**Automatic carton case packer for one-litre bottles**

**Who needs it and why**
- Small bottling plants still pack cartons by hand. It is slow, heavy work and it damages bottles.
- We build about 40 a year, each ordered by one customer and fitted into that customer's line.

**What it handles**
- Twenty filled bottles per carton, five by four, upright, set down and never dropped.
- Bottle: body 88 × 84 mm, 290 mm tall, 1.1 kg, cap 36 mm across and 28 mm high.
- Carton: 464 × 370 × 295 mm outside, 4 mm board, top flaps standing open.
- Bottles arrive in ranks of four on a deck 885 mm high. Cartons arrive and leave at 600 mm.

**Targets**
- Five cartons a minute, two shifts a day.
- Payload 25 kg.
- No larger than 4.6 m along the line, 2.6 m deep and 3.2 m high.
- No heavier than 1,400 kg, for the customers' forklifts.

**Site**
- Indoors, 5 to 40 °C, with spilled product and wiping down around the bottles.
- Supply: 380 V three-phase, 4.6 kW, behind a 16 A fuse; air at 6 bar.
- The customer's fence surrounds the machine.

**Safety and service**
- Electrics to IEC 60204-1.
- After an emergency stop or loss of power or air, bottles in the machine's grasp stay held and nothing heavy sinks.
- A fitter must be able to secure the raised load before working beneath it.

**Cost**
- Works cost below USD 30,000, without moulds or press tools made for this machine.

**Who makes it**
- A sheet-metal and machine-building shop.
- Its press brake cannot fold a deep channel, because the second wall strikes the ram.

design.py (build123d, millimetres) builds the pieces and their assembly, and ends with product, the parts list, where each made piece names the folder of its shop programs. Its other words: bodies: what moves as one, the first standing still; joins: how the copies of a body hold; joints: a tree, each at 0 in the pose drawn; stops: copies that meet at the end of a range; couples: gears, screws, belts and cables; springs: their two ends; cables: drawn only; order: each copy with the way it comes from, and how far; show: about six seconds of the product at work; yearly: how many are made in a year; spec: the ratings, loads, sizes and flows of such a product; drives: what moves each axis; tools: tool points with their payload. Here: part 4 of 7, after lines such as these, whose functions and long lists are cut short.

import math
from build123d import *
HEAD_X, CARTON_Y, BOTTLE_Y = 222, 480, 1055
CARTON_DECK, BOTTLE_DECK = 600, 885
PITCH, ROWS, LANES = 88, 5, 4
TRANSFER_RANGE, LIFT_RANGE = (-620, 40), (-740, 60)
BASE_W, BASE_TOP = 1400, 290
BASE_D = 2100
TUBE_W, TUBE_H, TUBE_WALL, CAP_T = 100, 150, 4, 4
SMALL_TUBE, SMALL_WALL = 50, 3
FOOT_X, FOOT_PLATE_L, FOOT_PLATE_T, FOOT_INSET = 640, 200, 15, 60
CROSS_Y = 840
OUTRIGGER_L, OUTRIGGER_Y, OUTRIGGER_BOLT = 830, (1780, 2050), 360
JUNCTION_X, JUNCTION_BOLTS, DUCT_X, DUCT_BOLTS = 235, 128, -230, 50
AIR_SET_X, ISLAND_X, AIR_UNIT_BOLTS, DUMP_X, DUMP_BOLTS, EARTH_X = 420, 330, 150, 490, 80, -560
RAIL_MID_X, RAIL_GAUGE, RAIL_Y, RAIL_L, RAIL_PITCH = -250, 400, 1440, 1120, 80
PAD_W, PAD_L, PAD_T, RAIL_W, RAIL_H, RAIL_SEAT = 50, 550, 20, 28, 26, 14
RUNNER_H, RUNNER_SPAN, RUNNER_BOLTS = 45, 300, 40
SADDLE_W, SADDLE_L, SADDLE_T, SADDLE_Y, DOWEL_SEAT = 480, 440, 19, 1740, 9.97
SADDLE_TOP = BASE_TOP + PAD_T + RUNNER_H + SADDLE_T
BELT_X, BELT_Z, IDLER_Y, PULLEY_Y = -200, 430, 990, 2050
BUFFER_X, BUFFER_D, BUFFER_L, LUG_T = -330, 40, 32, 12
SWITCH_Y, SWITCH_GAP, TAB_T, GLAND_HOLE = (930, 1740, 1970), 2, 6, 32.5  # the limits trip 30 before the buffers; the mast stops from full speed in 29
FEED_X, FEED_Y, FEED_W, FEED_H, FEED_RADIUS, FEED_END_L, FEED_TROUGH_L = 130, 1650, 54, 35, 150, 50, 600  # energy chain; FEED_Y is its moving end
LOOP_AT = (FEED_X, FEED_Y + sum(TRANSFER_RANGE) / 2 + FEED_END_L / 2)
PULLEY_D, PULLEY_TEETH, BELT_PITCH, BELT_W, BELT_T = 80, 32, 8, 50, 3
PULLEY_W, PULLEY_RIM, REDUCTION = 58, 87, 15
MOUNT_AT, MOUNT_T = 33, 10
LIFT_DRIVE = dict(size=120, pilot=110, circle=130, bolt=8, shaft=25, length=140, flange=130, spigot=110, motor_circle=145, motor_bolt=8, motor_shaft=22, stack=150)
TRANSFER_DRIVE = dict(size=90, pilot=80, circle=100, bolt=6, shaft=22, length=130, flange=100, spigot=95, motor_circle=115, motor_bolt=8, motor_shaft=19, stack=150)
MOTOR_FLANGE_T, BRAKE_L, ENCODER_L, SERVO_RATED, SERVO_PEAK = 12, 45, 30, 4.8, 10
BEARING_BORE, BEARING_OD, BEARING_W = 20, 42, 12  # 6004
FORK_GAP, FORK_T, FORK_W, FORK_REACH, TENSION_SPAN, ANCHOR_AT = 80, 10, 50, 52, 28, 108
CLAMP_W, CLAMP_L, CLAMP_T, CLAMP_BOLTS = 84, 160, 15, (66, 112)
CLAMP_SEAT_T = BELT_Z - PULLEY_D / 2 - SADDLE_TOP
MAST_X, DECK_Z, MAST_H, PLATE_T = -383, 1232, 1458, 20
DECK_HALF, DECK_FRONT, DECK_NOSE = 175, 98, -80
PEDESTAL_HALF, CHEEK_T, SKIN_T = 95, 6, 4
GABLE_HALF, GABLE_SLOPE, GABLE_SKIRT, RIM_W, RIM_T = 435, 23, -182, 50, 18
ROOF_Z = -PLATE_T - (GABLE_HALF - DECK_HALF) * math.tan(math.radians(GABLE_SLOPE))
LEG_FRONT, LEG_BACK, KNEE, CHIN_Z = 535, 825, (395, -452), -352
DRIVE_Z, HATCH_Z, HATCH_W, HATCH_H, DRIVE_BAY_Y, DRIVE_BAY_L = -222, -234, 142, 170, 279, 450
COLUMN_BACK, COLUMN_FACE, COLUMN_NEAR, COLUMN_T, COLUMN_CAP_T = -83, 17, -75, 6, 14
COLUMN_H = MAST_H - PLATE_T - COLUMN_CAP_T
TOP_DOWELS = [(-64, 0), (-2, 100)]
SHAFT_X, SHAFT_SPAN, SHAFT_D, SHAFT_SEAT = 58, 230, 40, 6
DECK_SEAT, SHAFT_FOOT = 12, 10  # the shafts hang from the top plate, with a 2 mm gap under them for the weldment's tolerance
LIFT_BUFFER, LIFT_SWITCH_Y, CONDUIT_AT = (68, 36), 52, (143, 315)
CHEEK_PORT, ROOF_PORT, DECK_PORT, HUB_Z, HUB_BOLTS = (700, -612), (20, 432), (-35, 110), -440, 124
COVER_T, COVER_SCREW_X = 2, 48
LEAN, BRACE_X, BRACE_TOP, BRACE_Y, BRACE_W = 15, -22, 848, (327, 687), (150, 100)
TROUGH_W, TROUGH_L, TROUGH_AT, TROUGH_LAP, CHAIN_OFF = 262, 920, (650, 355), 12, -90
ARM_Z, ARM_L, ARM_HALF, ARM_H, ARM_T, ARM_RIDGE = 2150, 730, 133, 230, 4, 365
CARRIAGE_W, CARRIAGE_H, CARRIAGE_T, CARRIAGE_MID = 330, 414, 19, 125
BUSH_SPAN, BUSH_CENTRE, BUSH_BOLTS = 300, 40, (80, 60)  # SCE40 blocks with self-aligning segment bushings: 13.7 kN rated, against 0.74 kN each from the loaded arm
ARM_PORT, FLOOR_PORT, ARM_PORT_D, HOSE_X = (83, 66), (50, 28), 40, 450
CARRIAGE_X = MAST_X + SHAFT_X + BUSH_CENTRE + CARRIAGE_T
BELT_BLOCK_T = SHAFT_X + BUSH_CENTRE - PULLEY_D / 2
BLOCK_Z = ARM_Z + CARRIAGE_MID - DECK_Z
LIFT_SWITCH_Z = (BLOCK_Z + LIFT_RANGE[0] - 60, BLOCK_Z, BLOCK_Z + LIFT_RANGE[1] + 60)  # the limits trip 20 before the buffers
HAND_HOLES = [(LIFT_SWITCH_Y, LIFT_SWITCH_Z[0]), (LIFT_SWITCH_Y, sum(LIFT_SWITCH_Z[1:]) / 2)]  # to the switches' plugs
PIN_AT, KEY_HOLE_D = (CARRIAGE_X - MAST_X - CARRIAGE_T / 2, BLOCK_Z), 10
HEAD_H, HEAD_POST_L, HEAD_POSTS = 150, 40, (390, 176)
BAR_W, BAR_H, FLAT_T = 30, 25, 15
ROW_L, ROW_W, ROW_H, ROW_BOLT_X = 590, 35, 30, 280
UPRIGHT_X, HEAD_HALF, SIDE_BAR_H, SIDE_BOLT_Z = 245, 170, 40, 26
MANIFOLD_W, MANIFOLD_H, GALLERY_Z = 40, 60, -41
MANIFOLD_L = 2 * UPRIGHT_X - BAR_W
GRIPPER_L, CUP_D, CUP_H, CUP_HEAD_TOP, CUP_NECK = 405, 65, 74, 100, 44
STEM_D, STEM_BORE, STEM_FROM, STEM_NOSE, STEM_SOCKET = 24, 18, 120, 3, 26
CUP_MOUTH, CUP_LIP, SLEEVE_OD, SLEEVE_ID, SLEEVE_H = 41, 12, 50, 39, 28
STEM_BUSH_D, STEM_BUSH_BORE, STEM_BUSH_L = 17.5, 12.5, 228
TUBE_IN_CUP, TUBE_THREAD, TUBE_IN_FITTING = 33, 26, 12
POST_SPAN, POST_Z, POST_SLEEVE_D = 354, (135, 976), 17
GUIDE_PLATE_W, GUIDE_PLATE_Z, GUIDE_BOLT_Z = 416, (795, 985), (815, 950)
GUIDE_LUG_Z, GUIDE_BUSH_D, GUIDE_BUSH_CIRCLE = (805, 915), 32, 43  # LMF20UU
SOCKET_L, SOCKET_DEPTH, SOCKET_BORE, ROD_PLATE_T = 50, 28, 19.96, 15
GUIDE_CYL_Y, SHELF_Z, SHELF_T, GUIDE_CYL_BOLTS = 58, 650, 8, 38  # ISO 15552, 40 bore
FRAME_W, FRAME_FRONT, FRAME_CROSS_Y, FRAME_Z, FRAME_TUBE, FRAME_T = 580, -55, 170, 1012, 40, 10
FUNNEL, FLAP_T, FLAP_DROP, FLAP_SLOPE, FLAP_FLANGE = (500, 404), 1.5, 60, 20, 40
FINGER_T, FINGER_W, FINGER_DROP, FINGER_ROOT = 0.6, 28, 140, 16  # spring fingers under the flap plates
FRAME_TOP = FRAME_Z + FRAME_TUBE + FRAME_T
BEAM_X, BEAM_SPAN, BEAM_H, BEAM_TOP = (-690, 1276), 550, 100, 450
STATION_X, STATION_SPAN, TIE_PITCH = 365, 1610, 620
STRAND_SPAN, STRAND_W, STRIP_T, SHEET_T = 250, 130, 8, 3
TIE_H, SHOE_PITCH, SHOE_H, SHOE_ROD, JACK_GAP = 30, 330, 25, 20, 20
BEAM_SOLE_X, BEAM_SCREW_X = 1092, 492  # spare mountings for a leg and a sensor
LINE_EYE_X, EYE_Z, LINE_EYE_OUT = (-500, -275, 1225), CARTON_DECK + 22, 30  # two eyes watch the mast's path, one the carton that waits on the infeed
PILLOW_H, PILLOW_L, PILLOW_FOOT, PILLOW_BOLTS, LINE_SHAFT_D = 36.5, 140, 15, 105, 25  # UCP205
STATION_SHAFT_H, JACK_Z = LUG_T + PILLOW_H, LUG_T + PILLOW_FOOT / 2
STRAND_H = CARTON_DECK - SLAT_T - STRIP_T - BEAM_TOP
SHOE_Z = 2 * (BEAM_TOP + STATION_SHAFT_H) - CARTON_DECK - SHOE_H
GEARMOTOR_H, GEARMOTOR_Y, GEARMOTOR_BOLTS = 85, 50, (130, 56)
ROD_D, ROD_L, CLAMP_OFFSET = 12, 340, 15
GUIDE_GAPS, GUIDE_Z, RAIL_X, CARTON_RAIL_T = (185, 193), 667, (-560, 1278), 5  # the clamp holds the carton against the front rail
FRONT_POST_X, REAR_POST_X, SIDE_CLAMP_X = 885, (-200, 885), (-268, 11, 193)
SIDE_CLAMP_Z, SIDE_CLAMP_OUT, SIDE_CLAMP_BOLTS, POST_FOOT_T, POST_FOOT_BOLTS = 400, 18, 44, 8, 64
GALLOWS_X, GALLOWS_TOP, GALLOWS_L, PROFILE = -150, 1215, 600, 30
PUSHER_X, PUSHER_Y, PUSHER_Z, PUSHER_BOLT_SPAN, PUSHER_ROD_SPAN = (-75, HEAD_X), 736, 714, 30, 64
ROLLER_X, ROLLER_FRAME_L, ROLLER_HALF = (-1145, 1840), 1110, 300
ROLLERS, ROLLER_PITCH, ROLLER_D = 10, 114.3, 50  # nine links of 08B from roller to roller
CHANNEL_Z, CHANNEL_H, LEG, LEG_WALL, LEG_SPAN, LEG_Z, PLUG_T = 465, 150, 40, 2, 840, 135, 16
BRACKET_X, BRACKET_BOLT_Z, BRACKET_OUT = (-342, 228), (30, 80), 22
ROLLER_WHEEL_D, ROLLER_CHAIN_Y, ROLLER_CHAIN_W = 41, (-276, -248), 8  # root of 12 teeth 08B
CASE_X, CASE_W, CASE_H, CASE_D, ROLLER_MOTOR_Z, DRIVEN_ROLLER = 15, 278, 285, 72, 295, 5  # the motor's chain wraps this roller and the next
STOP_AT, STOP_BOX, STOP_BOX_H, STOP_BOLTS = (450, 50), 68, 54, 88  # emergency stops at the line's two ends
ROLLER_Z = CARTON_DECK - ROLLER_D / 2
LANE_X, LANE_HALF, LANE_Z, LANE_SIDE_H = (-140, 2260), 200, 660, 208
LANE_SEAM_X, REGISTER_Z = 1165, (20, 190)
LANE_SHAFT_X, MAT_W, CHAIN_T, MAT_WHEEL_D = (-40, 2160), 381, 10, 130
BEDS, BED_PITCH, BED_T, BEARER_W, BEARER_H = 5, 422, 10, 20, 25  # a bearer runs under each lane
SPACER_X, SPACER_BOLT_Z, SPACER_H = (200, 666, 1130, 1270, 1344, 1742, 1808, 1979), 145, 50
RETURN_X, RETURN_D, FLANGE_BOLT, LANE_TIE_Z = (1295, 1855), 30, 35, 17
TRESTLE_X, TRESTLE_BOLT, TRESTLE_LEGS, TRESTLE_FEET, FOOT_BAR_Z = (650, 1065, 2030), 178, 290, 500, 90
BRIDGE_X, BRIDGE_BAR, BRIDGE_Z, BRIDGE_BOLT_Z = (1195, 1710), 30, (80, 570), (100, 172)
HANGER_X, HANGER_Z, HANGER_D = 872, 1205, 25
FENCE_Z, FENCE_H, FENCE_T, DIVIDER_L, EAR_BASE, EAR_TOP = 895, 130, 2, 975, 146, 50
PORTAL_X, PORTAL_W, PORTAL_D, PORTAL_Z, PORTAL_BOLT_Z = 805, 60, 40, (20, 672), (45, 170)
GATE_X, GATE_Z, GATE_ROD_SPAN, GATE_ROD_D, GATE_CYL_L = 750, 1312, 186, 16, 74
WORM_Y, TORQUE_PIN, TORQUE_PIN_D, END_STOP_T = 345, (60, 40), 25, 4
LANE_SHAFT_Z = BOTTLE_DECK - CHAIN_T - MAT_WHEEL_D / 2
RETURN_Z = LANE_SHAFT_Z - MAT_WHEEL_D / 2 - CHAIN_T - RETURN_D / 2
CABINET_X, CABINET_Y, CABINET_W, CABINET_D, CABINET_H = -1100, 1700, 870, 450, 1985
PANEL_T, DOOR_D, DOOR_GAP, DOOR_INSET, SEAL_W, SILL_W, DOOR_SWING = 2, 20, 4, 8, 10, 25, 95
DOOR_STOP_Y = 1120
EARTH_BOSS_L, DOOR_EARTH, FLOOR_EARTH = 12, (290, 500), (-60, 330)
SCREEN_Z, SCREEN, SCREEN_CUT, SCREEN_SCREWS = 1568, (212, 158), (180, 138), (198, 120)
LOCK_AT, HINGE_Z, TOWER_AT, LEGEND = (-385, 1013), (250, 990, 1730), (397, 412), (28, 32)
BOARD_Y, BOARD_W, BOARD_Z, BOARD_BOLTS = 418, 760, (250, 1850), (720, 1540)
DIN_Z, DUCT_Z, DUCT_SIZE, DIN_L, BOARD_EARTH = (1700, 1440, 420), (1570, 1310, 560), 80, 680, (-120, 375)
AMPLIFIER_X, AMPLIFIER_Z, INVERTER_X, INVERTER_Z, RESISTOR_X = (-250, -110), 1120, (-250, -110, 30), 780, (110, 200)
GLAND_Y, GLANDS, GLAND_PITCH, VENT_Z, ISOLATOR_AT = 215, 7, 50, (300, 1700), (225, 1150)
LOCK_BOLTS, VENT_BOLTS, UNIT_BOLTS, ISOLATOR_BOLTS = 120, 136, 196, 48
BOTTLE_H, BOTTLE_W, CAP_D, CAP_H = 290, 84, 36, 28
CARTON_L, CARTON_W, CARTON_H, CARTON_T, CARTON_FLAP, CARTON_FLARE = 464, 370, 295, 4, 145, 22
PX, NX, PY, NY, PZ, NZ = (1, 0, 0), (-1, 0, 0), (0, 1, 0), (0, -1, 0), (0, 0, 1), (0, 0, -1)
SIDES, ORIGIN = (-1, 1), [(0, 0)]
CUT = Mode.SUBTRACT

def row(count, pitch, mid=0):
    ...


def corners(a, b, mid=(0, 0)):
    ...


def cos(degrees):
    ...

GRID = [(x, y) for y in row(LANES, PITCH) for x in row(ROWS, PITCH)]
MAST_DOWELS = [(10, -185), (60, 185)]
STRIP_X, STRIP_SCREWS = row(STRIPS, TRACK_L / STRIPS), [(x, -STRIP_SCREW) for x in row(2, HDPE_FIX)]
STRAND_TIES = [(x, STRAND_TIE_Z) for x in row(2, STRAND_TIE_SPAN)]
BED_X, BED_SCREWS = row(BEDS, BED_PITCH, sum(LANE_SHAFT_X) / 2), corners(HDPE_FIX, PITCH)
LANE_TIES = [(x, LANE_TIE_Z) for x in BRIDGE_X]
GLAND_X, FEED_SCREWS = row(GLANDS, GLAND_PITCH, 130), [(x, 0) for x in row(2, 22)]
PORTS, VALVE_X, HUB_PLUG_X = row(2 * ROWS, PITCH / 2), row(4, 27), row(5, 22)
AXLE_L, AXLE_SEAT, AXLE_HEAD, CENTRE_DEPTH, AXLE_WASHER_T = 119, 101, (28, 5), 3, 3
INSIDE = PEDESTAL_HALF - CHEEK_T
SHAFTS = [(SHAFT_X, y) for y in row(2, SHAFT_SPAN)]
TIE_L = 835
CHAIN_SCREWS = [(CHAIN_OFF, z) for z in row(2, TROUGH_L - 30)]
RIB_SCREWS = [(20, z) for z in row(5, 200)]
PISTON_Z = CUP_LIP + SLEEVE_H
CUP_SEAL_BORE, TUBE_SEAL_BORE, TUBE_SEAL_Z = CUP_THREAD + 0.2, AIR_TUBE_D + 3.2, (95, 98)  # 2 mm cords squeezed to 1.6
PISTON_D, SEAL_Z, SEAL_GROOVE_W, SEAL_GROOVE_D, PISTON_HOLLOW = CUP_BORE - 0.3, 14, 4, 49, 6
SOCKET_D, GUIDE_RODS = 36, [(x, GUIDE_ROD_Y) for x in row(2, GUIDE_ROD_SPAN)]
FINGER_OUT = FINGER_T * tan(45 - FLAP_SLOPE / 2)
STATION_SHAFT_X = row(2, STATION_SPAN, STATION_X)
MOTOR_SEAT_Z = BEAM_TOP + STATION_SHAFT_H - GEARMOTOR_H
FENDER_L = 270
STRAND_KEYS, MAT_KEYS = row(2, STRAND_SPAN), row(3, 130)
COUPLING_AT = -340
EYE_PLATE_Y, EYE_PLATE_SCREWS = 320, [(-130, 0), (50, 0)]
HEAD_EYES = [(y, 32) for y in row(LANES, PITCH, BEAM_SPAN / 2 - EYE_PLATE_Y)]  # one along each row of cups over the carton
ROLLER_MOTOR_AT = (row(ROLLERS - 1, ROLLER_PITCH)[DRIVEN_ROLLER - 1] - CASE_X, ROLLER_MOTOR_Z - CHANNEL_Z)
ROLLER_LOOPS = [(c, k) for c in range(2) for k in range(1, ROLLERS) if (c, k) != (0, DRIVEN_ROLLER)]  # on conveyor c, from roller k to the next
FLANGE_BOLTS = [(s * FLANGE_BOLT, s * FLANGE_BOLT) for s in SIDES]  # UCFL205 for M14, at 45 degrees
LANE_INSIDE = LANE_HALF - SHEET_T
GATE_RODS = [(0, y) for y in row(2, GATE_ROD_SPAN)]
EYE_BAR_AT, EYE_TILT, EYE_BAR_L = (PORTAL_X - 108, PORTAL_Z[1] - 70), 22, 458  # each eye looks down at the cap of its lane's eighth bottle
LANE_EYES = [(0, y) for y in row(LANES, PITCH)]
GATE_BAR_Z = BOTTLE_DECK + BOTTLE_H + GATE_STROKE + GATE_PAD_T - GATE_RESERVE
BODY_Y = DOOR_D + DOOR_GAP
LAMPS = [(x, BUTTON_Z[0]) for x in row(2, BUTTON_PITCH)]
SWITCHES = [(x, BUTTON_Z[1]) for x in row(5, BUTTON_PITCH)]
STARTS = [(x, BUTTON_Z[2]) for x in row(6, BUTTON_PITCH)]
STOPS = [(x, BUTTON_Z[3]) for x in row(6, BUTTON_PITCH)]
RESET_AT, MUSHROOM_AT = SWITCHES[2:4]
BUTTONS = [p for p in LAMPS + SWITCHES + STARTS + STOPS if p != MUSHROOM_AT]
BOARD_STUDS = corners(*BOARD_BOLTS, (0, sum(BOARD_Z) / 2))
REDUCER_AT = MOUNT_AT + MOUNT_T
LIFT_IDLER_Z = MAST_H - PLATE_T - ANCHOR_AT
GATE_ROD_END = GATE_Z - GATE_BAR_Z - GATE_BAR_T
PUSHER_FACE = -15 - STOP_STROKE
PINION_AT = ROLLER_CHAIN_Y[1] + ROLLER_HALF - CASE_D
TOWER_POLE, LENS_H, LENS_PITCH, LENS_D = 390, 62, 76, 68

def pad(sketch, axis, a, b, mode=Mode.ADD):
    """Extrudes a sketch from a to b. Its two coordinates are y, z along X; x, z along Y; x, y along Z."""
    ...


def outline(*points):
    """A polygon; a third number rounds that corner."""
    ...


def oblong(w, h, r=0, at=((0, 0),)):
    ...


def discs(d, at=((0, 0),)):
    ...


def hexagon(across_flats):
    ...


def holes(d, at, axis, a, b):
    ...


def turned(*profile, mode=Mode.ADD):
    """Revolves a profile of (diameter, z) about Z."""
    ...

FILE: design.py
def vent(deep):
    with BuildPart() as p:
        pad(oblong(152, 152, 6), "Z", 0, 12)
        pad(oblong(122, 122, 4), "Z", -deep, 0)
        pad(oblong(108, 6, at=[(0, y) for y in row(9, 12)]), "Z", -deep, 12, CUT)
        holes(4, corners(VENT_BOLTS, VENT_BOLTS), "Z", 0, 9)
    return p.part


def make_gland():
    with BuildPart() as p:
        pad(hexagon(36), "Z", 0, 8)
        turned((0, -15), (32, -15), (32, 0), (34, 8), (34, 28, 4), (0, 28))
        Hole(12.5)
    return p.part


def make_tower_pole():
    with BuildPart() as p:
        turned((14, -14), (22, -14), (22, 0), (60, 0), (60, 8), (22, 20), (22, TOWER_POLE - 70), (LENS_D, TOWER_POLE - 60), (LENS_D, TOWER_POLE), (0, TOWER_POLE), (0, 0), (14, 0))
        pad(discs(30), "Z", TOWER_POLE, TOWER_POLE + 3 * LENS_PITCH)
        for k in range(3):
            pad(discs(LENS_D), "Z", TOWER_POLE + k * LENS_PITCH + LENS_H, TOWER_POLE + (k + 1) * LENS_PITCH)
    return p.part


# ======== The work

def make_bottle():
    body = oblong(PITCH - 0.4, BOTTLE_W, 16)
    with BuildPart() as p:
        pad(body, "Z", 0, BOTTLE_H - 64)
        loft([Plane.XY.offset(BOTTLE_H - 64) * body, Plane.XY.offset(BOTTLE_H - 40) * oblong(36, 36, 16)])
        pad(discs(CAP_D - 4), "Z", BOTTLE_H - 40, BOTTLE_H - 2)
    return p.part


def make_bottle_cap():
    with BuildPart() as p:
        turned((CAP_D - 4, -CAP_H), (CAP_D, -CAP_H), (CAP_D, 0, 2), (0, 0), (0, -2), (CAP_D - 4, -2))
    return p.part


def make_carton():
    out, up = CARTON_FLAP * cos(90 - CARTON_FLARE), CARTON_FLAP * cos(CARTON_FLARE)
    with BuildPart() as p:
        pad(oblong(CARTON_L, CARTON_W), "Z", 0, CARTON_H)
        pad(oblong(CARTON_L - 2 * CARTON_T, CARTON_W - 2 * CARTON_T), "Z", CARTON_T, CARTON_H, CUT)
        for axis, wall, length in (("X", CARTON_W / 2, CARTON_L), ("Y", CARTON_L / 2, CARTON_W)):
            for s in SIDES:
                flap = [(wall - CARTON_T, CARTON_H), (wall, CARTON_H), (wall + out, CARTON_H + up), (wall + out - CARTON_T, CARTON_H + up)]
                pad(outline(*[(s * u, v) for u, v in flap]), axis, *row(2, length - 3 * CARTON_T))
    return p.part


# ======== Where the copies stand

def at(x=0, y=0, z=0, turn=0):
    return Pos(x, y, z) * Rot(0, 0, turn)


def aim(point, z_way, x_way=None):
    """A place whose own Z axis points the given way."""
    return Plane(origin=point, z_dir=z_way, x_dir=x_way).location


def up(frames, z=0):
    return [f * Pos(0, 0, z) for f in frames]


def spots(frames, points, z=0, way=PZ):
    """A pattern of x, y on each frame, at one height."""
    return [f * aim((x, y, z), way, PX) for f in frames for x, y in points]


def fronts(frames, points, y=0, way=NY):
    """A pattern of x, z on each frame, along Y."""
    return [f * aim((x, y, z), way, PX) for f in frames for x, z in points]


def flanks(frames, points, x=0, way=PX):
    """A pattern of y, z on each frame, along X."""
    return [f * aim((x, y, z), way, PY) for f in frames for y, z in points]


def both_sides(frame):
    return [frame, frame * Rot(0, 0, 180)]


BASE_MID, BEAM_Y, RAILS_X = BASE_TOP - TUBE_H / 2, row(2, BEAM_SPAN, CARTON_Y), row(2, RAIL_GAUGE, RAIL_MID_X)
END_Y, SIDE_X = (TUBE_W / 2, BASE_D - TUBE_W / 2), row(2, BASE_W - TUBE_W)
SWITCH_OUT = (RAIL_GAUGE + TUBE_W - SADDLE_W) / 2 - SWITCH_GAP
SADDLE = at(RAIL_MID_X, SADDLE_Y, SADDLE_TOP)
MAST = at(MAST_X, BOTTLE_Y, DECK_Z)
TROUGH = MAST * Pos(BRACE_X + SMALL_TUBE / 2, *TROUGH_AT) * Rot(-LEAN, 0, 0)
ARM = at(CARRIAGE_X, BOTTLE_Y, ARM_Z)
CARRIAGE = ARM * aim((0, 0, CARRIAGE_MID), PX, PY)

HEAD = at(HEAD_X, BOTTLE_Y, ARM_Z - HEAD_POST_L - HEAD_H)
GRIPPERS = spots([HEAD], GRID, -GRIPPER_L)
DRIVES = [aim((BELT_X, PULLEY_Y, BELT_Z), PX, PY), MAST * aim((0, 0, DRIVE_Z), PY, PX)]
FORKS = [aim((BELT_X, IDLER_Y, BELT_Z), NY, NZ), MAST * Pos(0, 0, LIFT_IDLER_Z)]
IDLERS = fronts(FORKS, ORIGIN, 0, PY)
GUIDE, FUNNEL_AT = at(HEAD_X), at(HEAD_X, CARTON_Y, FRAME_TOP)
STRANDS = [at(STATION_X, y, BEAM_TOP) for y in row(2, STRAND_SPAN, CARTON_Y)]
STATION_SHAFTS = [aim((x, CARTON_Y, BEAM_TOP + STATION_SHAFT_H), PY, NX) for x in STATION_SHAFT_X]
STATION_MOTOR = aim((STATION_SHAFT_X[0], GEARMOTOR_Y, BEAM_TOP + STATION_SHAFT_H), NY, PX)
SIDE_POST_Y = BEAM_Y[0] - SMALL_TUBE / 2 - SIDE_CLAMP_OUT
RAIL_POSTS = [*[(x, SIDE_POST_Y) for x in SIDE_CLAMP_X], (FRONT_POST_X, BEAM_Y[0]), *[(x, BEAM_Y[1]) for x in REAR_POST_X]]
EYE_CLAMPS = [at(x, SIDE_POST_Y, CARTON_DECK + 22) for x in SIDE_CLAMP_X[1:]]
GALLOWS = at(GALLOWS_X, BEAM_Y[0], GALLOWS_TOP - PROFILE / 2)
CONVEYORS = [at(x, CARTON_Y) for x in ROLLER_X]
CHANNELS = [f * Pos(0, -ROLLER_HALF, CHANNEL_Z) for c in CONVEYORS for f in both_sides(c)]
LEGS = spots(CONVEYORS, [(x, y) for y in row(2, 2 * ROLLER_HALF - LEG) for x in row(2, LEG_SPAN)])
CASE = CHANNELS[0] * Pos(CASE_X, 0, 0)
ROLLER_MOTOR = fronts([CASE], [ROLLER_MOTOR_AT], CASE_D, PY)
LANE = at(0, BOTTLE_Y, LANE_Z)
LANE_SHAFTS = [aim((x, BOTTLE_Y, LANE_SHAFT_Z), PY, NX) for x in LANE_SHAFT_X]
TRESTLE_FEET_AT = [at(x, y) for x in TRESTLE_X[1:] for y in row(2, TRESTLE_FEET, BOTTLE_Y)]
FEET = [LEGS[k] for k in (1, 3, 4, 5, 6, 7)] + TRESTLE_FEET_AT
FENCE_Y = row(LANES + 1, PITCH, BOTTLE_Y)
SIDE_GUIDE_Y = row(2, LANES * PITCH - FENCE_T, BOTTLE_Y)  # a little inside the outer dividers, so that no edge meets the bottles
EARS = [(x, y) for y in SIDE_GUIDE_Y for x in BRIDGE_X] + [(HANGER_X, y) for y in FENCE_Y]
GATE = at(GATE_X, BOTTLE_Y, GATE_Z)
CABINET = at(CABINET_X, CABINET_Y, BASE_TOP)
TOWER = CABINET * Pos(*TOWER_AT, CABINET_H)


def lane_bolts(points, y, outward=1):
    """Bolts through both sides of the bottle conveyor, y from its middle."""
    return [f for s in SIDES for f in fronts([LANE], points, s * y, (0, s * outward, 0))]


def on_door(points, y=0, way=NY):
    return fronts([CABINET], points, y, way)


def on_board(xs, z):
    return fronts([CABINET], [(x, z) for x in xs], BOARD_Y)


P = {  # base and transfer axis
    "Base front": [at(0, END_Y[0], BASE_MID)], "Base rear": [at(0, END_Y[1], BASE_MID)],
    "Base side": [at(x, BASE_D / 2, BASE_MID) for x in SIDE_X],
    "Base cross": [at(0, CROSS_Y, BASE_TOP - TUBE_W / 2)],
    "Base cap": [aim((s * (BASE_W / 2 - CAP_T), y, BASE_MID), (s, 0, 0), PY) for y in END_Y for s in SIDES],
    "Rail bearer": [at(x, CROSS_Y + TUBE_W / 2, BASE_TOP - TUBE_W / 2) for x in RAILS_X],
    "Outrigger": [at(-(BASE_W + OUTRIGGER_L) / 2, y, BASE_TOP - TUBE_W / 2) for y in OUTRIGGER_Y],
    "Foot plate": [at(s * FOOT_X, y, BASE_TOP - TUBE_H, 90 - 90 * s) for y in END_Y for s in SIDES],
    "Machine pad": [at(s * FOOT_X, y) for y in END_Y for s in SIDES],
    "Machine stud": [at(s * FOOT_X, y, 50) for y in END_Y for s in SIDES],
    "Machine nut": [aim((s * FOOT_X, y, BASE_TOP - TUBE_H - FOOT_PLATE_T), NZ) for y in END_Y for s in SIDES],
    "Rail pad": [at(x, y, BASE_TOP) for x in RAILS_X for y in row(2, RAIL_L / 2, RAIL_Y)],
    "Profile rail": [at(x, RAIL_Y, BASE_TOP + PAD_T) for x in RAILS_X],
    "Runner block": spots([SADDLE], corners(RAIL_GAUGE, RUNNER_SPAN), -SADDLE_T - RUNNER_H),
    "Saddle": [SADDLE],
    "Buffer stand": [at(BUFFER_X, SADDLE_Y + end + s * (SADDLE_L / 2 + BUFFER_L), BASE_TOP, 90 + 90 * s) for s, end in zip(SIDES, TRANSFER_RANGE)],
    "Switch tab": [at(RAILS_X[1] + TUBE_W / 2, y, SADDLE_TOP - SADDLE_T / 2) for y in SWITCH_Y],
    "Drive stand": up(DRIVES[:1], MOUNT_AT), "Idler stand": [at(BELT_X, IDLER_Y - ANCHOR_AT, BELT_Z)],
    "Transfer belt": [at(BELT_X, (IDLER_Y + PULLEY_Y) / 2, BELT_Z, 90)],
    "Clamp seat": [at(BELT_X, SADDLE_Y, SADDLE_TOP)], "Transfer clamp": [aim((BELT_X, SADDLE_Y, SADDLE_TOP + CLAMP_SEAT_T + CLAMP_T), NZ, PX)],
    "End washer": up(DRIVES, -PULLEY_W / 2 - 3),
    "Fork bridge": up(FORKS, FORK_REACH), "Fork cheek": spots(FORKS, [(0, y) for y in row(2, FORK_GAP + FORK_T)]),
    "Idler": IDLERS, "Idler axle": up(IDLERS, -FORK_GAP / 2 - FORK_T),
    "Axle washer": up(IDLERS, FORK_GAP / 2 + FORK_T), "Axle nut": up(IDLERS, FORK_GAP / 2 + FORK_T + AXLE_WASHER_T),
    "Idler spacer": [f * Pos(0, 0, z) for f in IDLERS for z in (-FORK_GAP / 2, PULLEY_W / 2)],
    "Bearing spacer": up(IDLERS, BEARING_W - PULLEY_W / 2),
    "Idler bearing inner": [f * Pos(0, 0, z) for f in IDLERS for z in (-PULLEY_W / 2, PULLEY_W / 2 - BEARING_W)],
    "Tension nut": spots(FORKS, [(0, y) for y in row(2, TENSION_SPAN)], ANCHOR_AT, NZ),
}
P["Idler bearing outer"] = P["Idler bearing inner"]
for axis_name, frame, drive in (("Transfer", DRIVES[:1], TRANSFER_DRIVE), ("Lift", DRIVES[1:], LIFT_DRIVE)):
    motor = up(frame, REDUCER_AT + drive["length"])
    P |= {f"{axis_name} pulley": frame, f"{axis_name} reducer output": frame, f"{axis_name} reducer": up(frame, REDUCER_AT), f"{axis_name} reducer input": up(frame, REDUCER_AT),
          f"{axis_name} servo": motor, f"{axis_name} rotor": motor, f"{axis_name} brake": up(motor, drive["stack"]), f"{axis_name} encoder": up(motor, drive["stack"] + BRAKE_L)}
P |= {  # mast
    "Mast foot": [at(MAST_X, SADDLE_Y, SADDLE_TOP)],
    "Mast dowel": spots([at(MAST_X, SADDLE_Y, SADDLE_TOP)], MAST_DOWELS, -17) + spots([MAST], TOP_DOWELS, COLUMN_H),
    "Drive cover": [MAST * Pos(-PEDESTAL_HALF, DRIVE_BAY_Y, HATCH_Z)], "Pin lug": [MAST * Pos(PIN_AT[0], DECK_HALF, PIN_AT[1])],
    "Lock plunger": fronts([MAST], [PIN_AT], DECK_HALF + LUG_T, PY), "Lock pin": fronts([MAST], [PIN_AT], DECK_HALF + LUG_T, PY),
    "Gable cheek": [MAST * Pos(INSIDE, 0, 0)], "Rear cheek": [MAST * Pos(-PEDESTAL_HALF, 0, 0)],
    "Pedestal belly": [MAST], "Pedestal roof": [MAST], "Deck plate": [MAST], "Column": [MAST],
    "Pedestal nose": [MAST * at(0, DECK_NOSE, HATCH_Z)], "Pedestal back": [MAST * at(0, LEG_BACK, HATCH_Z, 180)],
    "Bulkhead": [MAST * aim((0, MOUNT_AT, DRIVE_Z), PY, NX)],
    "Gable rim": [MAST * at(DECK_FRONT - RIM_W / 2, s * DECK_HALF, -PLATE_T, 90 - 90 * s) * Rot(-GABLE_SLOPE, 0, 0) for s in SIDES],
    "Column face": [MAST * Pos(COLUMN_FACE, 0, 0)], "Column cap": up([MAST], COLUMN_H), "Top plate": up([MAST], MAST_H - PLATE_T),
    "Buffer lug": [MAST * Pos(*LIFT_BUFFER, BLOCK_Z + end + s * (CLAMP_L / 2 + BUFFER_L + PLATE_T / 2) - PLATE_T / 2) for s, end in zip(SIDES, LIFT_RANGE)],  # both the same way up, beside the belt
    "Front brace": [MAST * Pos(BRACE_X, BRACE_Y[0], ROOF_Z) * Rot(-LEAN, 0, 0)],
    "Rear brace": [MAST * Pos(BRACE_X, BRACE_Y[1], ROOF_Z) * Rot(-LEAN, 0, 0)],
    "Brace tie": [MAST * Pos(BRACE_X, DECK_HALF, BRACE_TOP + SMALL_TUBE / 2)],
    "Trough": [TROUGH], "Trough rib": [TROUGH * Pos(COVER_T, 0, 0)], "Cable chain": [TROUGH * Pos(COVER_T, CHAIN_OFF, 0)],
    "Yellow cover": [MAST * Pos(0, -DECK_HALF, 0)], "Cover lug": [MAST * Pos(COVER_SCREW_X, -DECK_HALF, PLATE_T)],
    "Trough nut": flanks([TROUGH], CHAIN_SCREWS + RIB_SCREWS, 0, NX),
    "Lift shaft": spots([MAST], SHAFTS, -SHAFT_FOOT), "Conduit bracket": [MAST * Pos(*CONDUIT_AT, BRACE_TOP + 8)],
    "Lift belt": [MAST * Pos(0, 0, (DRIVE_Z + LIFT_IDLER_Z) / 2) * Rot(0, 90, 0)],
    "Lift switch": flanks([MAST], [(LIFT_SWITCH_Y, z) for z in LIFT_SWITCH_Z], PULLEY_D / 2 - SWITCH_GAP),
    "Transfer switch": flanks(P["Switch tab"], ORIGIN, -SWITCH_OUT, NX),
    "Transfer buffer": fronts(P["Buffer stand"], [(0, SADDLE_TOP - SADDLE_T / 2 - BASE_TOP)], 0, PY),
}
P |= {"Hatch": P["Pedestal nose"] + P["Pedestal back"] + [MAST * at(COLUMN_BACK, y, z, -90) for y, z in HAND_HOLES],
      "Lift buffer": up(P["Buffer lug"][:1], PLATE_T) + spots(P["Buffer lug"][1:], ORIGIN, 0, NZ),
      "Stand gusset": spots(P["Buffer stand"], [(0, -PLATE_T)]) + spots(P["Idler stand"], [(x, -PLATE_T) for x in row(2, 72)], BASE_TOP - BELT_Z)}
P |= {  # arm and head
    "Carriage": [CARRIAGE], "Belt block": spots([CARRIAGE], ORIGIN, -CARRIAGE_T, NZ), "Lift clamp": up([CARRIAGE], -CARRIAGE_T - BELT_BLOCK_T - CLAMP_T),
    "Bushing block": [MAST * Pos(SHAFT_X, y, z) for y, z in corners(SHAFT_SPAN, BUSH_SPAN, (0, BLOCK_Z))],
    "Arm flange": [ARM], "Arm": [ARM], "Arm back": [ARM * Pos(0, ARM_HALF, 0)], "Hood": [ARM], "Arm rib": [ARM * Pos(ARM_RIDGE, 0, ARM_T)],
    "Arm pad": [at(x, BOTTLE_Y, ARM_Z + ARM_T) for x in row(2, HEAD_POSTS[0], HEAD_X)],
    "Hood skirt": [ARM * Pos(0, y, 0) for y in (-ARM_HALF - COVER_T, ARM_HALF)],
    "Arm plate": [ARM * Pos(302, -ARM_HALF, 54)], "Grip valve": [ARM * Pos(0, ARM_T - ARM_HALF, 0)],
    "Grommet": fronts([ARM], [ARM_PORT], -ARM_HALF, PY) + spots([ARM], [(HOSE_X, 0)]),
    "Head post": spots([HEAD], corners(*HEAD_POSTS), HEAD_H),
    "Top bar": spots([HEAD], [(0, y) for y in row(2, HEAD_POSTS[1])], HEAD_H - BAR_H / 2),
    "Top cross bar": spots([HEAD], [(s * UPRIGHT_X, 0) for s in SIDES], HEAD_H - BAR_H / 2),
    "Head upright": spots([HEAD], corners(2 * UPRIGHT_X, 2 * HEAD_HALF + FLAT_T)),
    "Side bar": spots([HEAD], [(0, y) for y in row(2, 2 * HEAD_HALF - FLAT_T)]),
    "Cross bar": spots([HEAD], [(s * ROW_BOLT_X, 0) for s in SIDES]),
    "Row bar": spots([HEAD], [(0, y) for y in row(LANES, PITCH)], -ROW_H),
    "Manifold": up([HEAD], HEAD_H), "Inlet fitting": [ARM * Pos(HOSE_X, 0, -HEAD_POST_L)],
    "Gallery plug": flanks(both_sides(HEAD), [(0, HEAD_H + GALLERY_Z)], MANIFOLD_L / 2),
    "Port fitting": [f for s in SIDES for f in fronts([HEAD], [(x, HEAD_H + GALLERY_Z) for x in PORTS], s * MANIFOLD_W / 2, (0, s, 0))],
    "Stem": up(GRIPPERS, STEM_FROM), "Air tube": up(GRIPPERS, CUP_HEAD_TOP - TUBE_IN_CUP), "Stem fitting": up(GRIPPERS, GRIPPER_L),
    "Stem bush": up(GRIPPERS, CUP_HEAD_TOP), "Stem spring": up(GRIPPERS, CUP_HEAD_TOP + STEM_BUSH_L),
    "Cup seal": up(GRIPPERS, CUP_H - 1.5), "Tube seal": up(GRIPPERS, sum(TUBE_SEAL_Z) / 2),
    "Cup": GRIPPERS, "Cup head": GRIPPERS, "Grip sleeve": up(GRIPPERS, CUP_LIP), "Piston": up(GRIPPERS, PISTON_Z), "Piston seal": up(GRIPPERS, PISTON_Z + SEAL_Z),
}
FRAME_BAR_Y, FRAME_MID = (FRAME_FRONT + FRAME_TUBE / 2, FRAME_CROSS_Y), FRAME_Z + FRAME_TUBE / 2
POSTS = [(x, -SMALL_TUBE / 2) for x in row(2, POST_SPAN)]
GUIDE_LUGS = [f * Rot(0, 180, 0) for f in spots([GUIDE], GUIDE_RODS, GUIDE_LUG_Z[0] + PLATE_T)] + spots([GUIDE], GUIDE_RODS, GUIDE_LUG_Z[1])
P |= {  # guide unit
    "Guide post": spots([GUIDE], POSTS, POST_Z[0]),
    "Post sleeve": fronts([GUIDE], [(x, z) for x in row(2, POST_SPAN) for z in GUIDE_BOLT_Z]),
    "Post gusset": spots([GUIDE], [(x, 0) for x in row(2, POST_SPAN + 26)], BASE_TOP),
    "Guide plate": up([GUIDE], GUIDE_PLATE_Z[0]), "Cylinder shelf": up([GUIDE], SHELF_Z),
    "Guide lug": GUIDE_LUGS, "Guide bushing": up(GUIDE_LUGS, PLATE_T),
    "Guide cylinder": [at(HEAD_X, GUIDE_CYL_Y, SHELF_Z + SHELF_T)], "Guide piston": [at(HEAD_X, GUIDE_CYL_Y, SHELF_Z + SHELF_T)],
    "Piston nut": [at(HEAD_X, GUIDE_CYL_Y, FRAME_Z)], "Floating joint": [at(HEAD_X, GUIDE_CYL_Y, FRAME_Z - ROD_PLATE_T)], "Frame sleeve": spots([GUIDE], GUIDE_RODS, FRAME_Z),
    "Rod socket": spots([GUIDE], GUIDE_RODS, FRAME_Z - ROD_PLATE_T), "Guide rod": spots([GUIDE], GUIDE_RODS, FRAME_Z - ROD_PLATE_T - SOCKET_L + SOCKET_DEPTH),
    "Rod plate": up([GUIDE], FRAME_Z), "Frame top": [FUNNEL_AT],
    "Frame bar": [at(HEAD_X, y, FRAME_MID) for y in FRAME_BAR_Y],
    "Frame side": [at(x, sum(FRAME_BAR_Y) / 2, FRAME_MID) for x in row(2, FRAME_W - FRAME_TUBE - 2 * CAP_T, HEAD_X)],
    "Frame cap": [aim((HEAD_X + s * (FRAME_W / 2 - CAP_T), y, FRAME_MID), (s, 0, 0), PY) for y in FRAME_BAR_Y for s in SIDES],
    "Long flap": [f * Pos(0, FUNNEL[1] / 2, FINGER_T) for f in both_sides(FUNNEL_AT)],
    "Short flap": [f * Pos(0, FUNNEL[0] / 2, FINGER_T) for f in both_sides(FUNNEL_AT * Rot(0, 0, 90))],
}
P |= {f"{size} comb": spots(P[f"{size} flap"], [(0, FINGER_OUT)], -FINGER_T) for size in ("Long", "Short")}
P |= {  # carton station
    "Riser": [at(x, y, BASE_TOP) for y in BEAM_Y for x in SIDE_X],
    "Front beam": [at(0, BEAM_Y[0], BEAM_TOP - BEAM_H / 2)], "Rear beam": [at(0, BEAM_Y[1], BEAM_TOP - BEAM_H / 2)],
    "Backing bar": [at(x, y, BEAM_TOP + LUG_T) for y in BEAM_Y for x in STATION_SHAFT_X] + [at(BEAM_SOLE_X, y, BEAM_TOP - BEAM_H) for y in BEAM_Y],
    "Jack lug": [at(STATION_SHAFT_X[1] - PILLOW_L / 2 - JACK_GAP - LUG_T, y, BEAM_TOP + JACK_Z) for y in BEAM_Y],
    "Return rod": [at(x, CARTON_Y, SHOE_Z) for x in row(4, SHOE_PITCH, STATION_X)],
    "Eye stand": [at(x, BEAM_Y[1] + SMALL_TUBE / 2, EYE_Z) for x in LINE_EYE_X],
    "Beam cap": [aim((x, y, BEAM_TOP - BEAM_H / 2), (s, 0, 0), PY) for y in BEAM_Y for s, x in zip(SIDES, BEAM_X)],
    "Station tie": [at(x, CARTON_Y, BEAM_TOP - TIE_H / 2) for x in row(3, TIE_PITCH, STATION_X)],
    "Motor stool": [at(STATION_SHAFT_X[0], GEARMOTOR_Y, BASE_TOP)], "Motor seat": [at(STATION_SHAFT_X[0], GEARMOTOR_Y, MOTOR_SEAT_Z)],
    "Motor fender": [at(STATION_SHAFT_X[0] - (TUBE_W + SMALL_TUBE) / 2, TUBE_W, BASE_TOP + SMALL_TUBE / 2)],
    "Strand side": [f for s in STRANDS for f in both_sides(s)], "Strand tie": fronts(STRANDS, STRAND_TIES, SHEET_T - STRAND_W / 2, PY), "Slat chain": up(STRANDS, STATION_SHAFT_H),
    "Station drive shaft": STATION_SHAFTS[:1], "Station tail shaft": STATION_SHAFTS[1:],
    "Slat sprocket": [f * Pos(0, 0, z) for f in STATION_SHAFTS for z in STRAND_KEYS],
    "Pillow block": [f * Rot(0, turn, 0) * Pos(0, 0, BEAM_SPAN / 2) for f in STATION_SHAFTS for turn in (180, 0)],
    "Coupling": up(STATION_SHAFTS[:1], COUPLING_AT), "Station motor": [STATION_MOTOR], "Station motor shaft": [STATION_MOTOR],
    "Carton rail": [at(0, CARTON_Y + s * (gap + CARTON_RAIL_T / 2), GUIDE_Z) for s, gap in zip(SIDES, GUIDE_GAPS)],
    "Rail stem": [aim((x + CLAMP_OFFSET, CARTON_Y + s * (gap + CARTON_RAIL_T), GUIDE_Z), (0, s, 0))
                  for s, gap, posts in zip(SIDES, GUIDE_GAPS, (RAIL_POSTS[:4], RAIL_POSTS[4:])) for x, _ in posts],
    "Post foot": spots([at()], RAIL_POSTS[3:], BEAM_TOP),
    "Rail post": spots([at()], RAIL_POSTS[:3], SIDE_CLAMP_Z - 15) + spots([at()], RAIL_POSTS[3:], BEAM_TOP + POST_FOOT_T),
    "Side clamp": [at(x, BEAM_Y[0] - SMALL_TUBE / 2, SIDE_CLAMP_Z) for x in SIDE_CLAMP_X],
    "Cross clamp": spots([at()], RAIL_POSTS, GUIDE_Z) + EYE_CLAMPS,
    "Carton eye": fronts(EYE_CLAMPS, [(CLAMP_OFFSET, 0)], 22, PY),
    "Gallows foot": [aim((GALLOWS_X, BEAM_Y[0], BEAM_TOP + POST_FOOT_T), NZ, PX)], "Gallows post": [at(GALLOWS_X, BEAM_Y[0], BEAM_TOP + POST_FOOT_T)],
    "Gallows arm": [GALLOWS], "Profile cap": fronts([GALLOWS], ORIGIN, -PROFILE / 2), "Corner bracket": [GALLOWS * Pos(0, PROFILE / 2, -PROFILE / 2)],
    "Head eye plate": [GALLOWS * Pos(PROFILE / 2, EYE_PLATE_Y, 0)],
    "Pusher post": [at(x, BEAM_Y[1], BEAM_TOP) for x in PUSHER_X], "Pusher": [at(x, PUSHER_Y, PUSHER_Z) for x in PUSHER_X],
    "Pusher ram": [at(x, PUSHER_Y, PUSHER_Z + 21) for x in PUSHER_X],
    "Stop finger": [at(PUSHER_X[0], PUSHER_Y + PUSHER_FACE, PUSHER_Z + 21)], "Clamp pad": [at(PUSHER_X[1], PUSHER_Y + PUSHER_FACE, PUSHER_Z + 21)],
    "Junction box": [at(JUNCTION_X, END_Y[0], BASE_TOP)], "Base duct": [at(DUCT_X, END_Y[0], BASE_TOP, 90)], "Duct lid": [at(DUCT_X, END_Y[0], BASE_TOP, 90)],
    "Valve island": [at(ISLAND_X, CROSS_Y, BASE_TOP)], "Dump valve": [at(DUMP_X, CROSS_Y, BASE_TOP)], "Air set": [at(AIR_SET_X, END_Y[1], BASE_TOP)],
}
P |= {"Post cap": spots([GUIDE], POSTS, POST_Z[1]) + fronts(P["Motor fender"], ORIGIN, -FENDER_L) + fronts(P["Brace tie"], ORIGIN, TIE_L, PY),
      "Head eye": flanks(P["Head eye plate"], HEAD_EYES, 22), "Pusher seat": P["Pusher"], "Line eye": fronts(P["Eye stand"], ORIGIN, -LINE_EYE_OUT),
      "Wear strip": spots(P["Strand side"], [(x, 0) for x in STRIP_X], STRAND_H + STRIP_T), "Return shoe": spots(P["Return rod"], [(0, y) for y in STRAND_KEYS]),
      "Jack nut": flanks(P["Jack lug"], ORIGIN, 0, NX), "Pillow washer": fronts(P["Pillow block"], [(x, 0) for x in row(2, PILLOW_BOLTS)], PILLOW_FOOT - PILLOW_H, PY)}
P |= {  # roller conveyors
    "Roller channel": CHANNELS, "Roller leg": up(LEGS, LEG_Z), "Leg plug": up(LEGS, LEG_Z),
    "Leg cross": [c * Pos(x, 0, z) for c in CONVEYORS for x in row(2, LEG_SPAN) for z in (LEG_Z + LEG / 2 + 6, CHANNEL_Z - 60)],
    "Stretcher": up(CONVEYORS, LEG_Z + LEG / 2 + 6),
    "Leg nut": spots(FEET[:6], ORIGIN, LEG_Z - PLUG_T, NZ), "Round foot": FEET, "Foot stud": FEET, "Castor": LEGS[0:3:2], "Castor wheel": fronts(LEGS[0:3:2], [(-30, 50)]),
    "Roller": spots(CONVEYORS, [(x, 0) for x in row(ROLLERS, ROLLER_PITCH)], ROLLER_Z)[:-1],
    "Motor roller": [CONVEYORS[1] * Pos(row(ROLLERS, ROLLER_PITCH)[-1], 0, ROLLER_Z)],
    "Roller chain": [CONVEYORS[c] * Pos(row(ROLLERS - 1, ROLLER_PITCH)[k - 1], ROLLER_CHAIN_Y[k % 2], ROLLER_Z) for c, k in ROLLER_LOOPS],
    "Drive chain": [CONVEYORS[0] * Pos(CASE_X + ROLLER_MOTOR_AT[0], ROLLER_CHAIN_Y[1], ROLLER_Z)],
    "Stop plate": fronts(CHANNELS[1:3], [STOP_AT]), "Stop box": fronts(CHANNELS[1:3], [STOP_AT], -MOUNT_T), "Box mushroom": fronts(CHANNELS[1:3], [STOP_AT], -MOUNT_T - STOP_BOX_H),
    "Chain case": [CASE], "Chain cover": [CASE], "Roller motor": ROLLER_MOTOR, "Roller motor shaft": ROLLER_MOTOR, "Pinion": up(ROLLER_MOTOR, PINION_AT),
    "Guide bracket": spots(CHANNELS, [(x, 0) for x in BRACKET_X]),
    "Star knob": spots(CHANNELS, [(x, -BRACKET_OUT) for x in BRACKET_X], GUIDE_Z - CHANNEL_Z + ROD_D / 2),
    "Guide profile": [f * Pos(0, ROLLER_HALF - gap, GUIDE_Z - CHANNEL_Z) for f, gap in zip(CHANNELS, 2 * GUIDE_GAPS)],
}
P |= {"Spindle": P["Roller"], "Motor spindle": P["Motor roller"], "Green guide": P["Guide profile"], "Bracket rod": fronts(P["Guide profile"], [(x, 0) for x in BRACKET_X], -20)}
PORTAL = [at(PORTAL_X, BOTTLE_Y + s * (LANE_HALF + PORTAL_D / 2), LANE_Z, 90 + 90 * s) for s in SIDES]
P |= {  # bottle conveyor
    "Front lane side": [LANE * Pos(0, -LANE_HALF, 0)], "Rear lane side": [LANE * Pos(0, LANE_HALF, 0)], "End stop": [LANE],
    "Front tail side": [LANE * Pos(0, -LANE_HALF, 0)], "Rear tail side": [LANE * Pos(0, LANE_HALF, 0)],
    "Splice strip": spots([LANE], [(LANE_SEAM_X, y) for y in row(2, 2 * LANE_INSIDE - SHEET_T)]), "Portal register": [LANE * Pos(PORTAL_X + PORTAL_W / 2, -LANE_HALF, 0)],
    "Bed spacer": [at(x, BOTTLE_Y, BOTTLE_DECK - CHAIN_T - BED_T - BEARER_H) for x in SPACER_X],
    "Bed bearer": [at(0, y, BOTTLE_DECK - CHAIN_T - BED_T) for y in row(LANES, PITCH, BOTTLE_Y)], "Wear bed": [at(x, BOTTLE_Y, BOTTLE_DECK - CHAIN_T) for x in BED_X],
    "Return bar": [aim((x, BOTTLE_Y - LANE_INSIDE, RETURN_Z), PY) for x in RETURN_X], "Lane tie": fronts([LANE], LANE_TIES, -LANE_INSIDE, PY),
    "Lane drive shaft": LANE_SHAFTS[:1], "Lane tail shaft": LANE_SHAFTS[1:],
    "Mat sprocket": [f * Pos(0, 0, z) for f in LANE_SHAFTS for z in MAT_KEYS], "Mat chain": [at(sum(LANE_SHAFT_X) / 2, BOTTLE_Y, LANE_SHAFT_Z)],
    "Flange bearing": [aim((x, BOTTLE_Y + s * (LANE_HALF + 16), LANE_SHAFT_Z), (0, s, 0), (1, 0, 1)) for x in LANE_SHAFT_X for s in SIDES],
    "Worm motor": [at(LANE_SHAFT_X[0], BOTTLE_Y + WORM_Y, LANE_SHAFT_Z)], "Worm wheel": up(LANE_SHAFTS[:1], WORM_Y),
    "Torque pin": fronts([LANE], [TORQUE_PIN], -LANE_INSIDE, PY),
    "Trestle top": [at(x, BOTTLE_Y, LANE_Z - POST_FOOT_T) for x in TRESTLE_X], "Trestle sole": [at(TRESTLE_X[0], BOTTLE_Y, BASE_TOP)],
    "Short leg": [at(TRESTLE_X[0], y, BASE_TOP + POST_FOOT_T) for y in row(2, TRESTLE_LEGS, BOTTLE_Y)],
    "Long leg": [at(x, y, FOOT_BAR_Z + LEG) for x in TRESTLE_X[1:] for y in row(2, TRESTLE_LEGS, BOTTLE_Y)],
    "Foot bar": [at(x, BOTTLE_Y, FOOT_BAR_Z + LEG / 2) for x in TRESTLE_X[1:]],
    "Foot boss": up(TRESTLE_FEET_AT, FOOT_BAR_Z), "Foot nut": spots(TRESTLE_FEET_AT, ORIGIN, FOOT_BAR_Z - PLUG_T, NZ),
    "Bridge post": spots([LANE], [(x, s * (LANE_HALF + BRIDGE_BAR / 2)) for s in SIDES for x in BRIDGE_X]),
    "Hanger rod": [aim((x, BOTTLE_Y - LANE_HALF, HANGER_Z), PY) for x in (HANGER_X, *BRIDGE_X)],
    "Side guide": [at(0, y, FENCE_Z) for y in SIDE_GUIDE_Y], "Lane divider": [at(0, y, FENCE_Z) for y in FENCE_Y],
    "Ear collar": [at(x, y + FENCE_T / 2, HANGER_Z) for x, y in EARS],
    "Portal post": PORTAL, "Portal cap": up(PORTAL, PORTAL_Z[1]), "Gate beam": [GATE],
    "Hanger arm": [at(HANGER_X, y, HANGER_Z) for y in row(2, 2 * LANE_HALF + 8, BOTTLE_Y)],
    "Lane eye tab": spots([LANE], [(PORTAL_X - PORTAL_W / 2, y) for y in row(2, EYE_BAR_L + SHEET_T)], EYE_BAR_AT[1]),
    "Lane eye bar": [LANE * Pos(EYE_BAR_AT[0], 0, EYE_BAR_AT[1]) * Rot(0, 180 + EYE_TILT, 0)],

    "Gate cylinder": spots([GATE], ORIGIN, 0, NZ), "Gate piston": spots([GATE], ORIGIN, 0, NZ), "Gate bush": spots([GATE], GATE_RODS, LUG_T),
    "Gate rod": spots([GATE], GATE_RODS, -GATE_ROD_END), "Gate bar": [at(GATE_X, BOTTLE_Y, GATE_BAR_Z)], "Gate pad": [at(GATE_X, BOTTLE_Y, GATE_BAR_Z)],
    "Bottle": spots([at(HEAD_X, BOTTLE_Y, BOTTLE_DECK)], GRID), "Carton": [at(HEAD_X, CARTON_Y, CARTON_DECK)],
}
LANE_FLANGE_BOLTS = [(x + u, LANE_SHAFT_Z - LANE_Z + v) for x in LANE_SHAFT_X for u, v in FLANGE_BOLTS]
P |= {"Pillow insert": P["Pillow block"], "Flange insert": P["Flange bearing"], "Flange nut": lane_bolts(LANE_FLANGE_BOLTS, LANE_INSIDE, -1),
      "Key": P["Slat sprocket"] + P["Mat sprocket"] + up(P["Coupling"], 20) + P["Worm wheel"],
      "Lane eye": spots(P["Lane eye bar"], LANE_EYES, 34), "Bottle cap": up(P["Bottle"], BOTTLE_H)}
P |= {  # cabinet
    "Cabinet floor": [CABINET], "Cabinet roof": up([CABINET], CABINET_H), "Cabinet back": [CABINET * Pos(0, CABINET_D, 0)], "Door": [CABINET],
    "Cabinet left": [CABINET * Pos(-CABINET_W / 2, 0, 0)], "Cabinet right": [CABINET * Pos(CABINET_W / 2, 0, 0)],
    "Cabinet sill": [CABINET * Pos(0, BODY_Y, z) for z in (SHEET_T, CABINET_H - PANEL_T - SILL_W)], "Door seal": [CABINET * Pos(0, BODY_Y, (CABINET_H + SHEET_T) / 2)],
    "Hinge pin": [CABINET * Pos(CABINET_W / 2, DOOR_D + DOOR_GAP / 2, z) for z in HINGE_Z],
    "Door stop": [at(TUBE_W - BASE_W / 2, DOOR_STOP_Y, BASE_TOP)],
    "Door plate": [CABINET * Pos(0, 0, 893)], "Door lock": on_door([LOCK_AT]), "Lock handle": on_door([LOCK_AT]), "Lock cam": on_door([LOCK_AT], BODY_Y + PANEL_T),
    "Touch panel": on_door([(0, SCREEN_Z)]), "Touch glass": on_door([(0, SCREEN_Z)]),
    "Button body": on_door(BUTTONS), "Stop body": on_door([MUSHROOM_AT]),
    "Button nut": on_door(LAMPS + SWITCHES + STARTS + STOPS, PANEL_T, PY) + spots([TOWER], ORIGIN, -PANEL_T, NZ),
    "Pilot lens": on_door(LAMPS), "Selector knob": on_door(SWITCHES[::4]), "Green button": on_door(SWITCHES[1:2] + STARTS),
    "Amber button": on_door([RESET_AT]), "Stop mushroom": on_door([MUSHROOM_AT]), "Red button": on_door(STOPS),
    "Tower pole": [TOWER], "Green lens": up([TOWER], TOWER_POLE), "Amber lens": up([TOWER], TOWER_POLE + LENS_PITCH), "Red lens": up([TOWER], TOWER_POLE + 2 * LENS_PITCH),
    "Filter fan": flanks([CABINET], [(CABINET_D / 2, VENT_Z[0])], -CABINET_W / 2, NX), "Exhaust filter": flanks([CABINET], [(CABINET_D / 2, VENT_Z[1])], -CABINET_W / 2, NX),
    "Board standoff": on_door(BOARD_STUDS, CABINET_D - PANEL_T), "Mounting board": [CABINET * Pos(0, BOARD_Y, 0)],
    "DIN rail": on_door([(0, z) for z in DIN_Z], BOARD_Y), "Wiring duct": on_door([(0, z) for z in DUCT_Z], BOARD_Y),
    "Network switch": on_board([-270], DIN_Z[0]), "Controller": on_board([-130], DIN_Z[0]), "IO module": on_board(row(3, 42, 10), DIN_Z[0]), "Safety relay": on_board([150], DIN_Z[0]),
    "Isolator": flanks([CABINET], [ISOLATOR_AT], -CABINET_W / 2, NX), "Breaker": on_board(row(3, 56, -160), DIN_Z[1]), "Contactor": on_board(row(2, 50, 0), DIN_Z[1]), "Power supply": on_board([130], DIN_Z[1]),
    "Terminal strip": on_board([140], DIN_Z[2]),
    "Lift amplifier": on_board(AMPLIFIER_X[:1], AMPLIFIER_Z), "Transfer amplifier": on_board(AMPLIFIER_X[1:], AMPLIFIER_Z),
    "Braking resistor": on_board(RESISTOR_X, AMPLIFIER_Z), "Inverter": on_board(INVERTER_X, INVERTER_Z),
}
P |= {"Hinge socket": P["Hinge pin"], "Isolator handle": P["Isolator"]}
GLAND_SEATS = [(f, SHEET_T) for f in spots([CABINET], [(x, GLAND_Y) for x in GLAND_X], 0, NZ)] + [
    (MAST * aim((PEDESTAL_HALF, *CHEEK_PORT), PX), CHEEK_T), (MAST * Pos(*ROOF_PORT, ROOF_Z), SKIN_T),
    (P["Conduit bracket"][0] * aim((0, 0, 0), NZ), TAB_T), (ARM * aim((*FLOOR_PORT, 0), NZ), ARM_T)]
EARTH_BOSSES = [at(EARTH_X, END_Y[1], BASE_TOP), CABINET * Pos(*FLOOR_EARTH, SHEET_T), *on_door([DOOR_EARTH], PANEL_T, PY)]
FEED_ENDS = [at(*LOOP_AT, BASE_TOP + SHEET_T), at(FEED_X, FEED_Y + FEED_END_L / 2, BASE_TOP + SHEET_T + 2 * FEED_RADIUS)]
P |= {  # cable ways
    "Gland": [f for f, _ in GLAND_SEATS], "Gland nut": [f * aim((0, 0, -wall), NZ) for f, wall in GLAND_SEATS],
    "Feed trough": [at(*LOOP_AT, BASE_TOP)], "Feed arm": FEED_ENDS[1:], "Feed end": FEED_ENDS,
    "Loop plate": [at(*LOOP_AT, BASE_TOP)], "Sensor hub": [MAST * aim((0, LEG_BACK - CHEEK_T, HUB_Z), NY, PX)],
    "Earth boss": EARTH_BOSSES, "Earth lug": up(EARTH_BOSSES, EARTH_BOSS_L) + on_door([BOARD_EARTH], BOARD_Y), "Earth nut": on_door([BOARD_EARTH], BOARD_Y + COVER_T, PY),
    "Sensor nut": up(P["Lift switch"], COLUMN_FACE - PULLEY_D / 2 + SWITCH_GAP)
    + [f for name, wall_at in (("Transfer switch", SWITCH_OUT + TAB_T), ("Head eye", 22), ("Lane eye", 34 + TAB_T), ("Line eye", LINE_EYE_OUT + TAB_T))
       for f in spots(P[name], ORIGIN, -wall_at, NZ)],
}


def pair(span, v=0):
    return [(u, v) for u in row(2, span)]
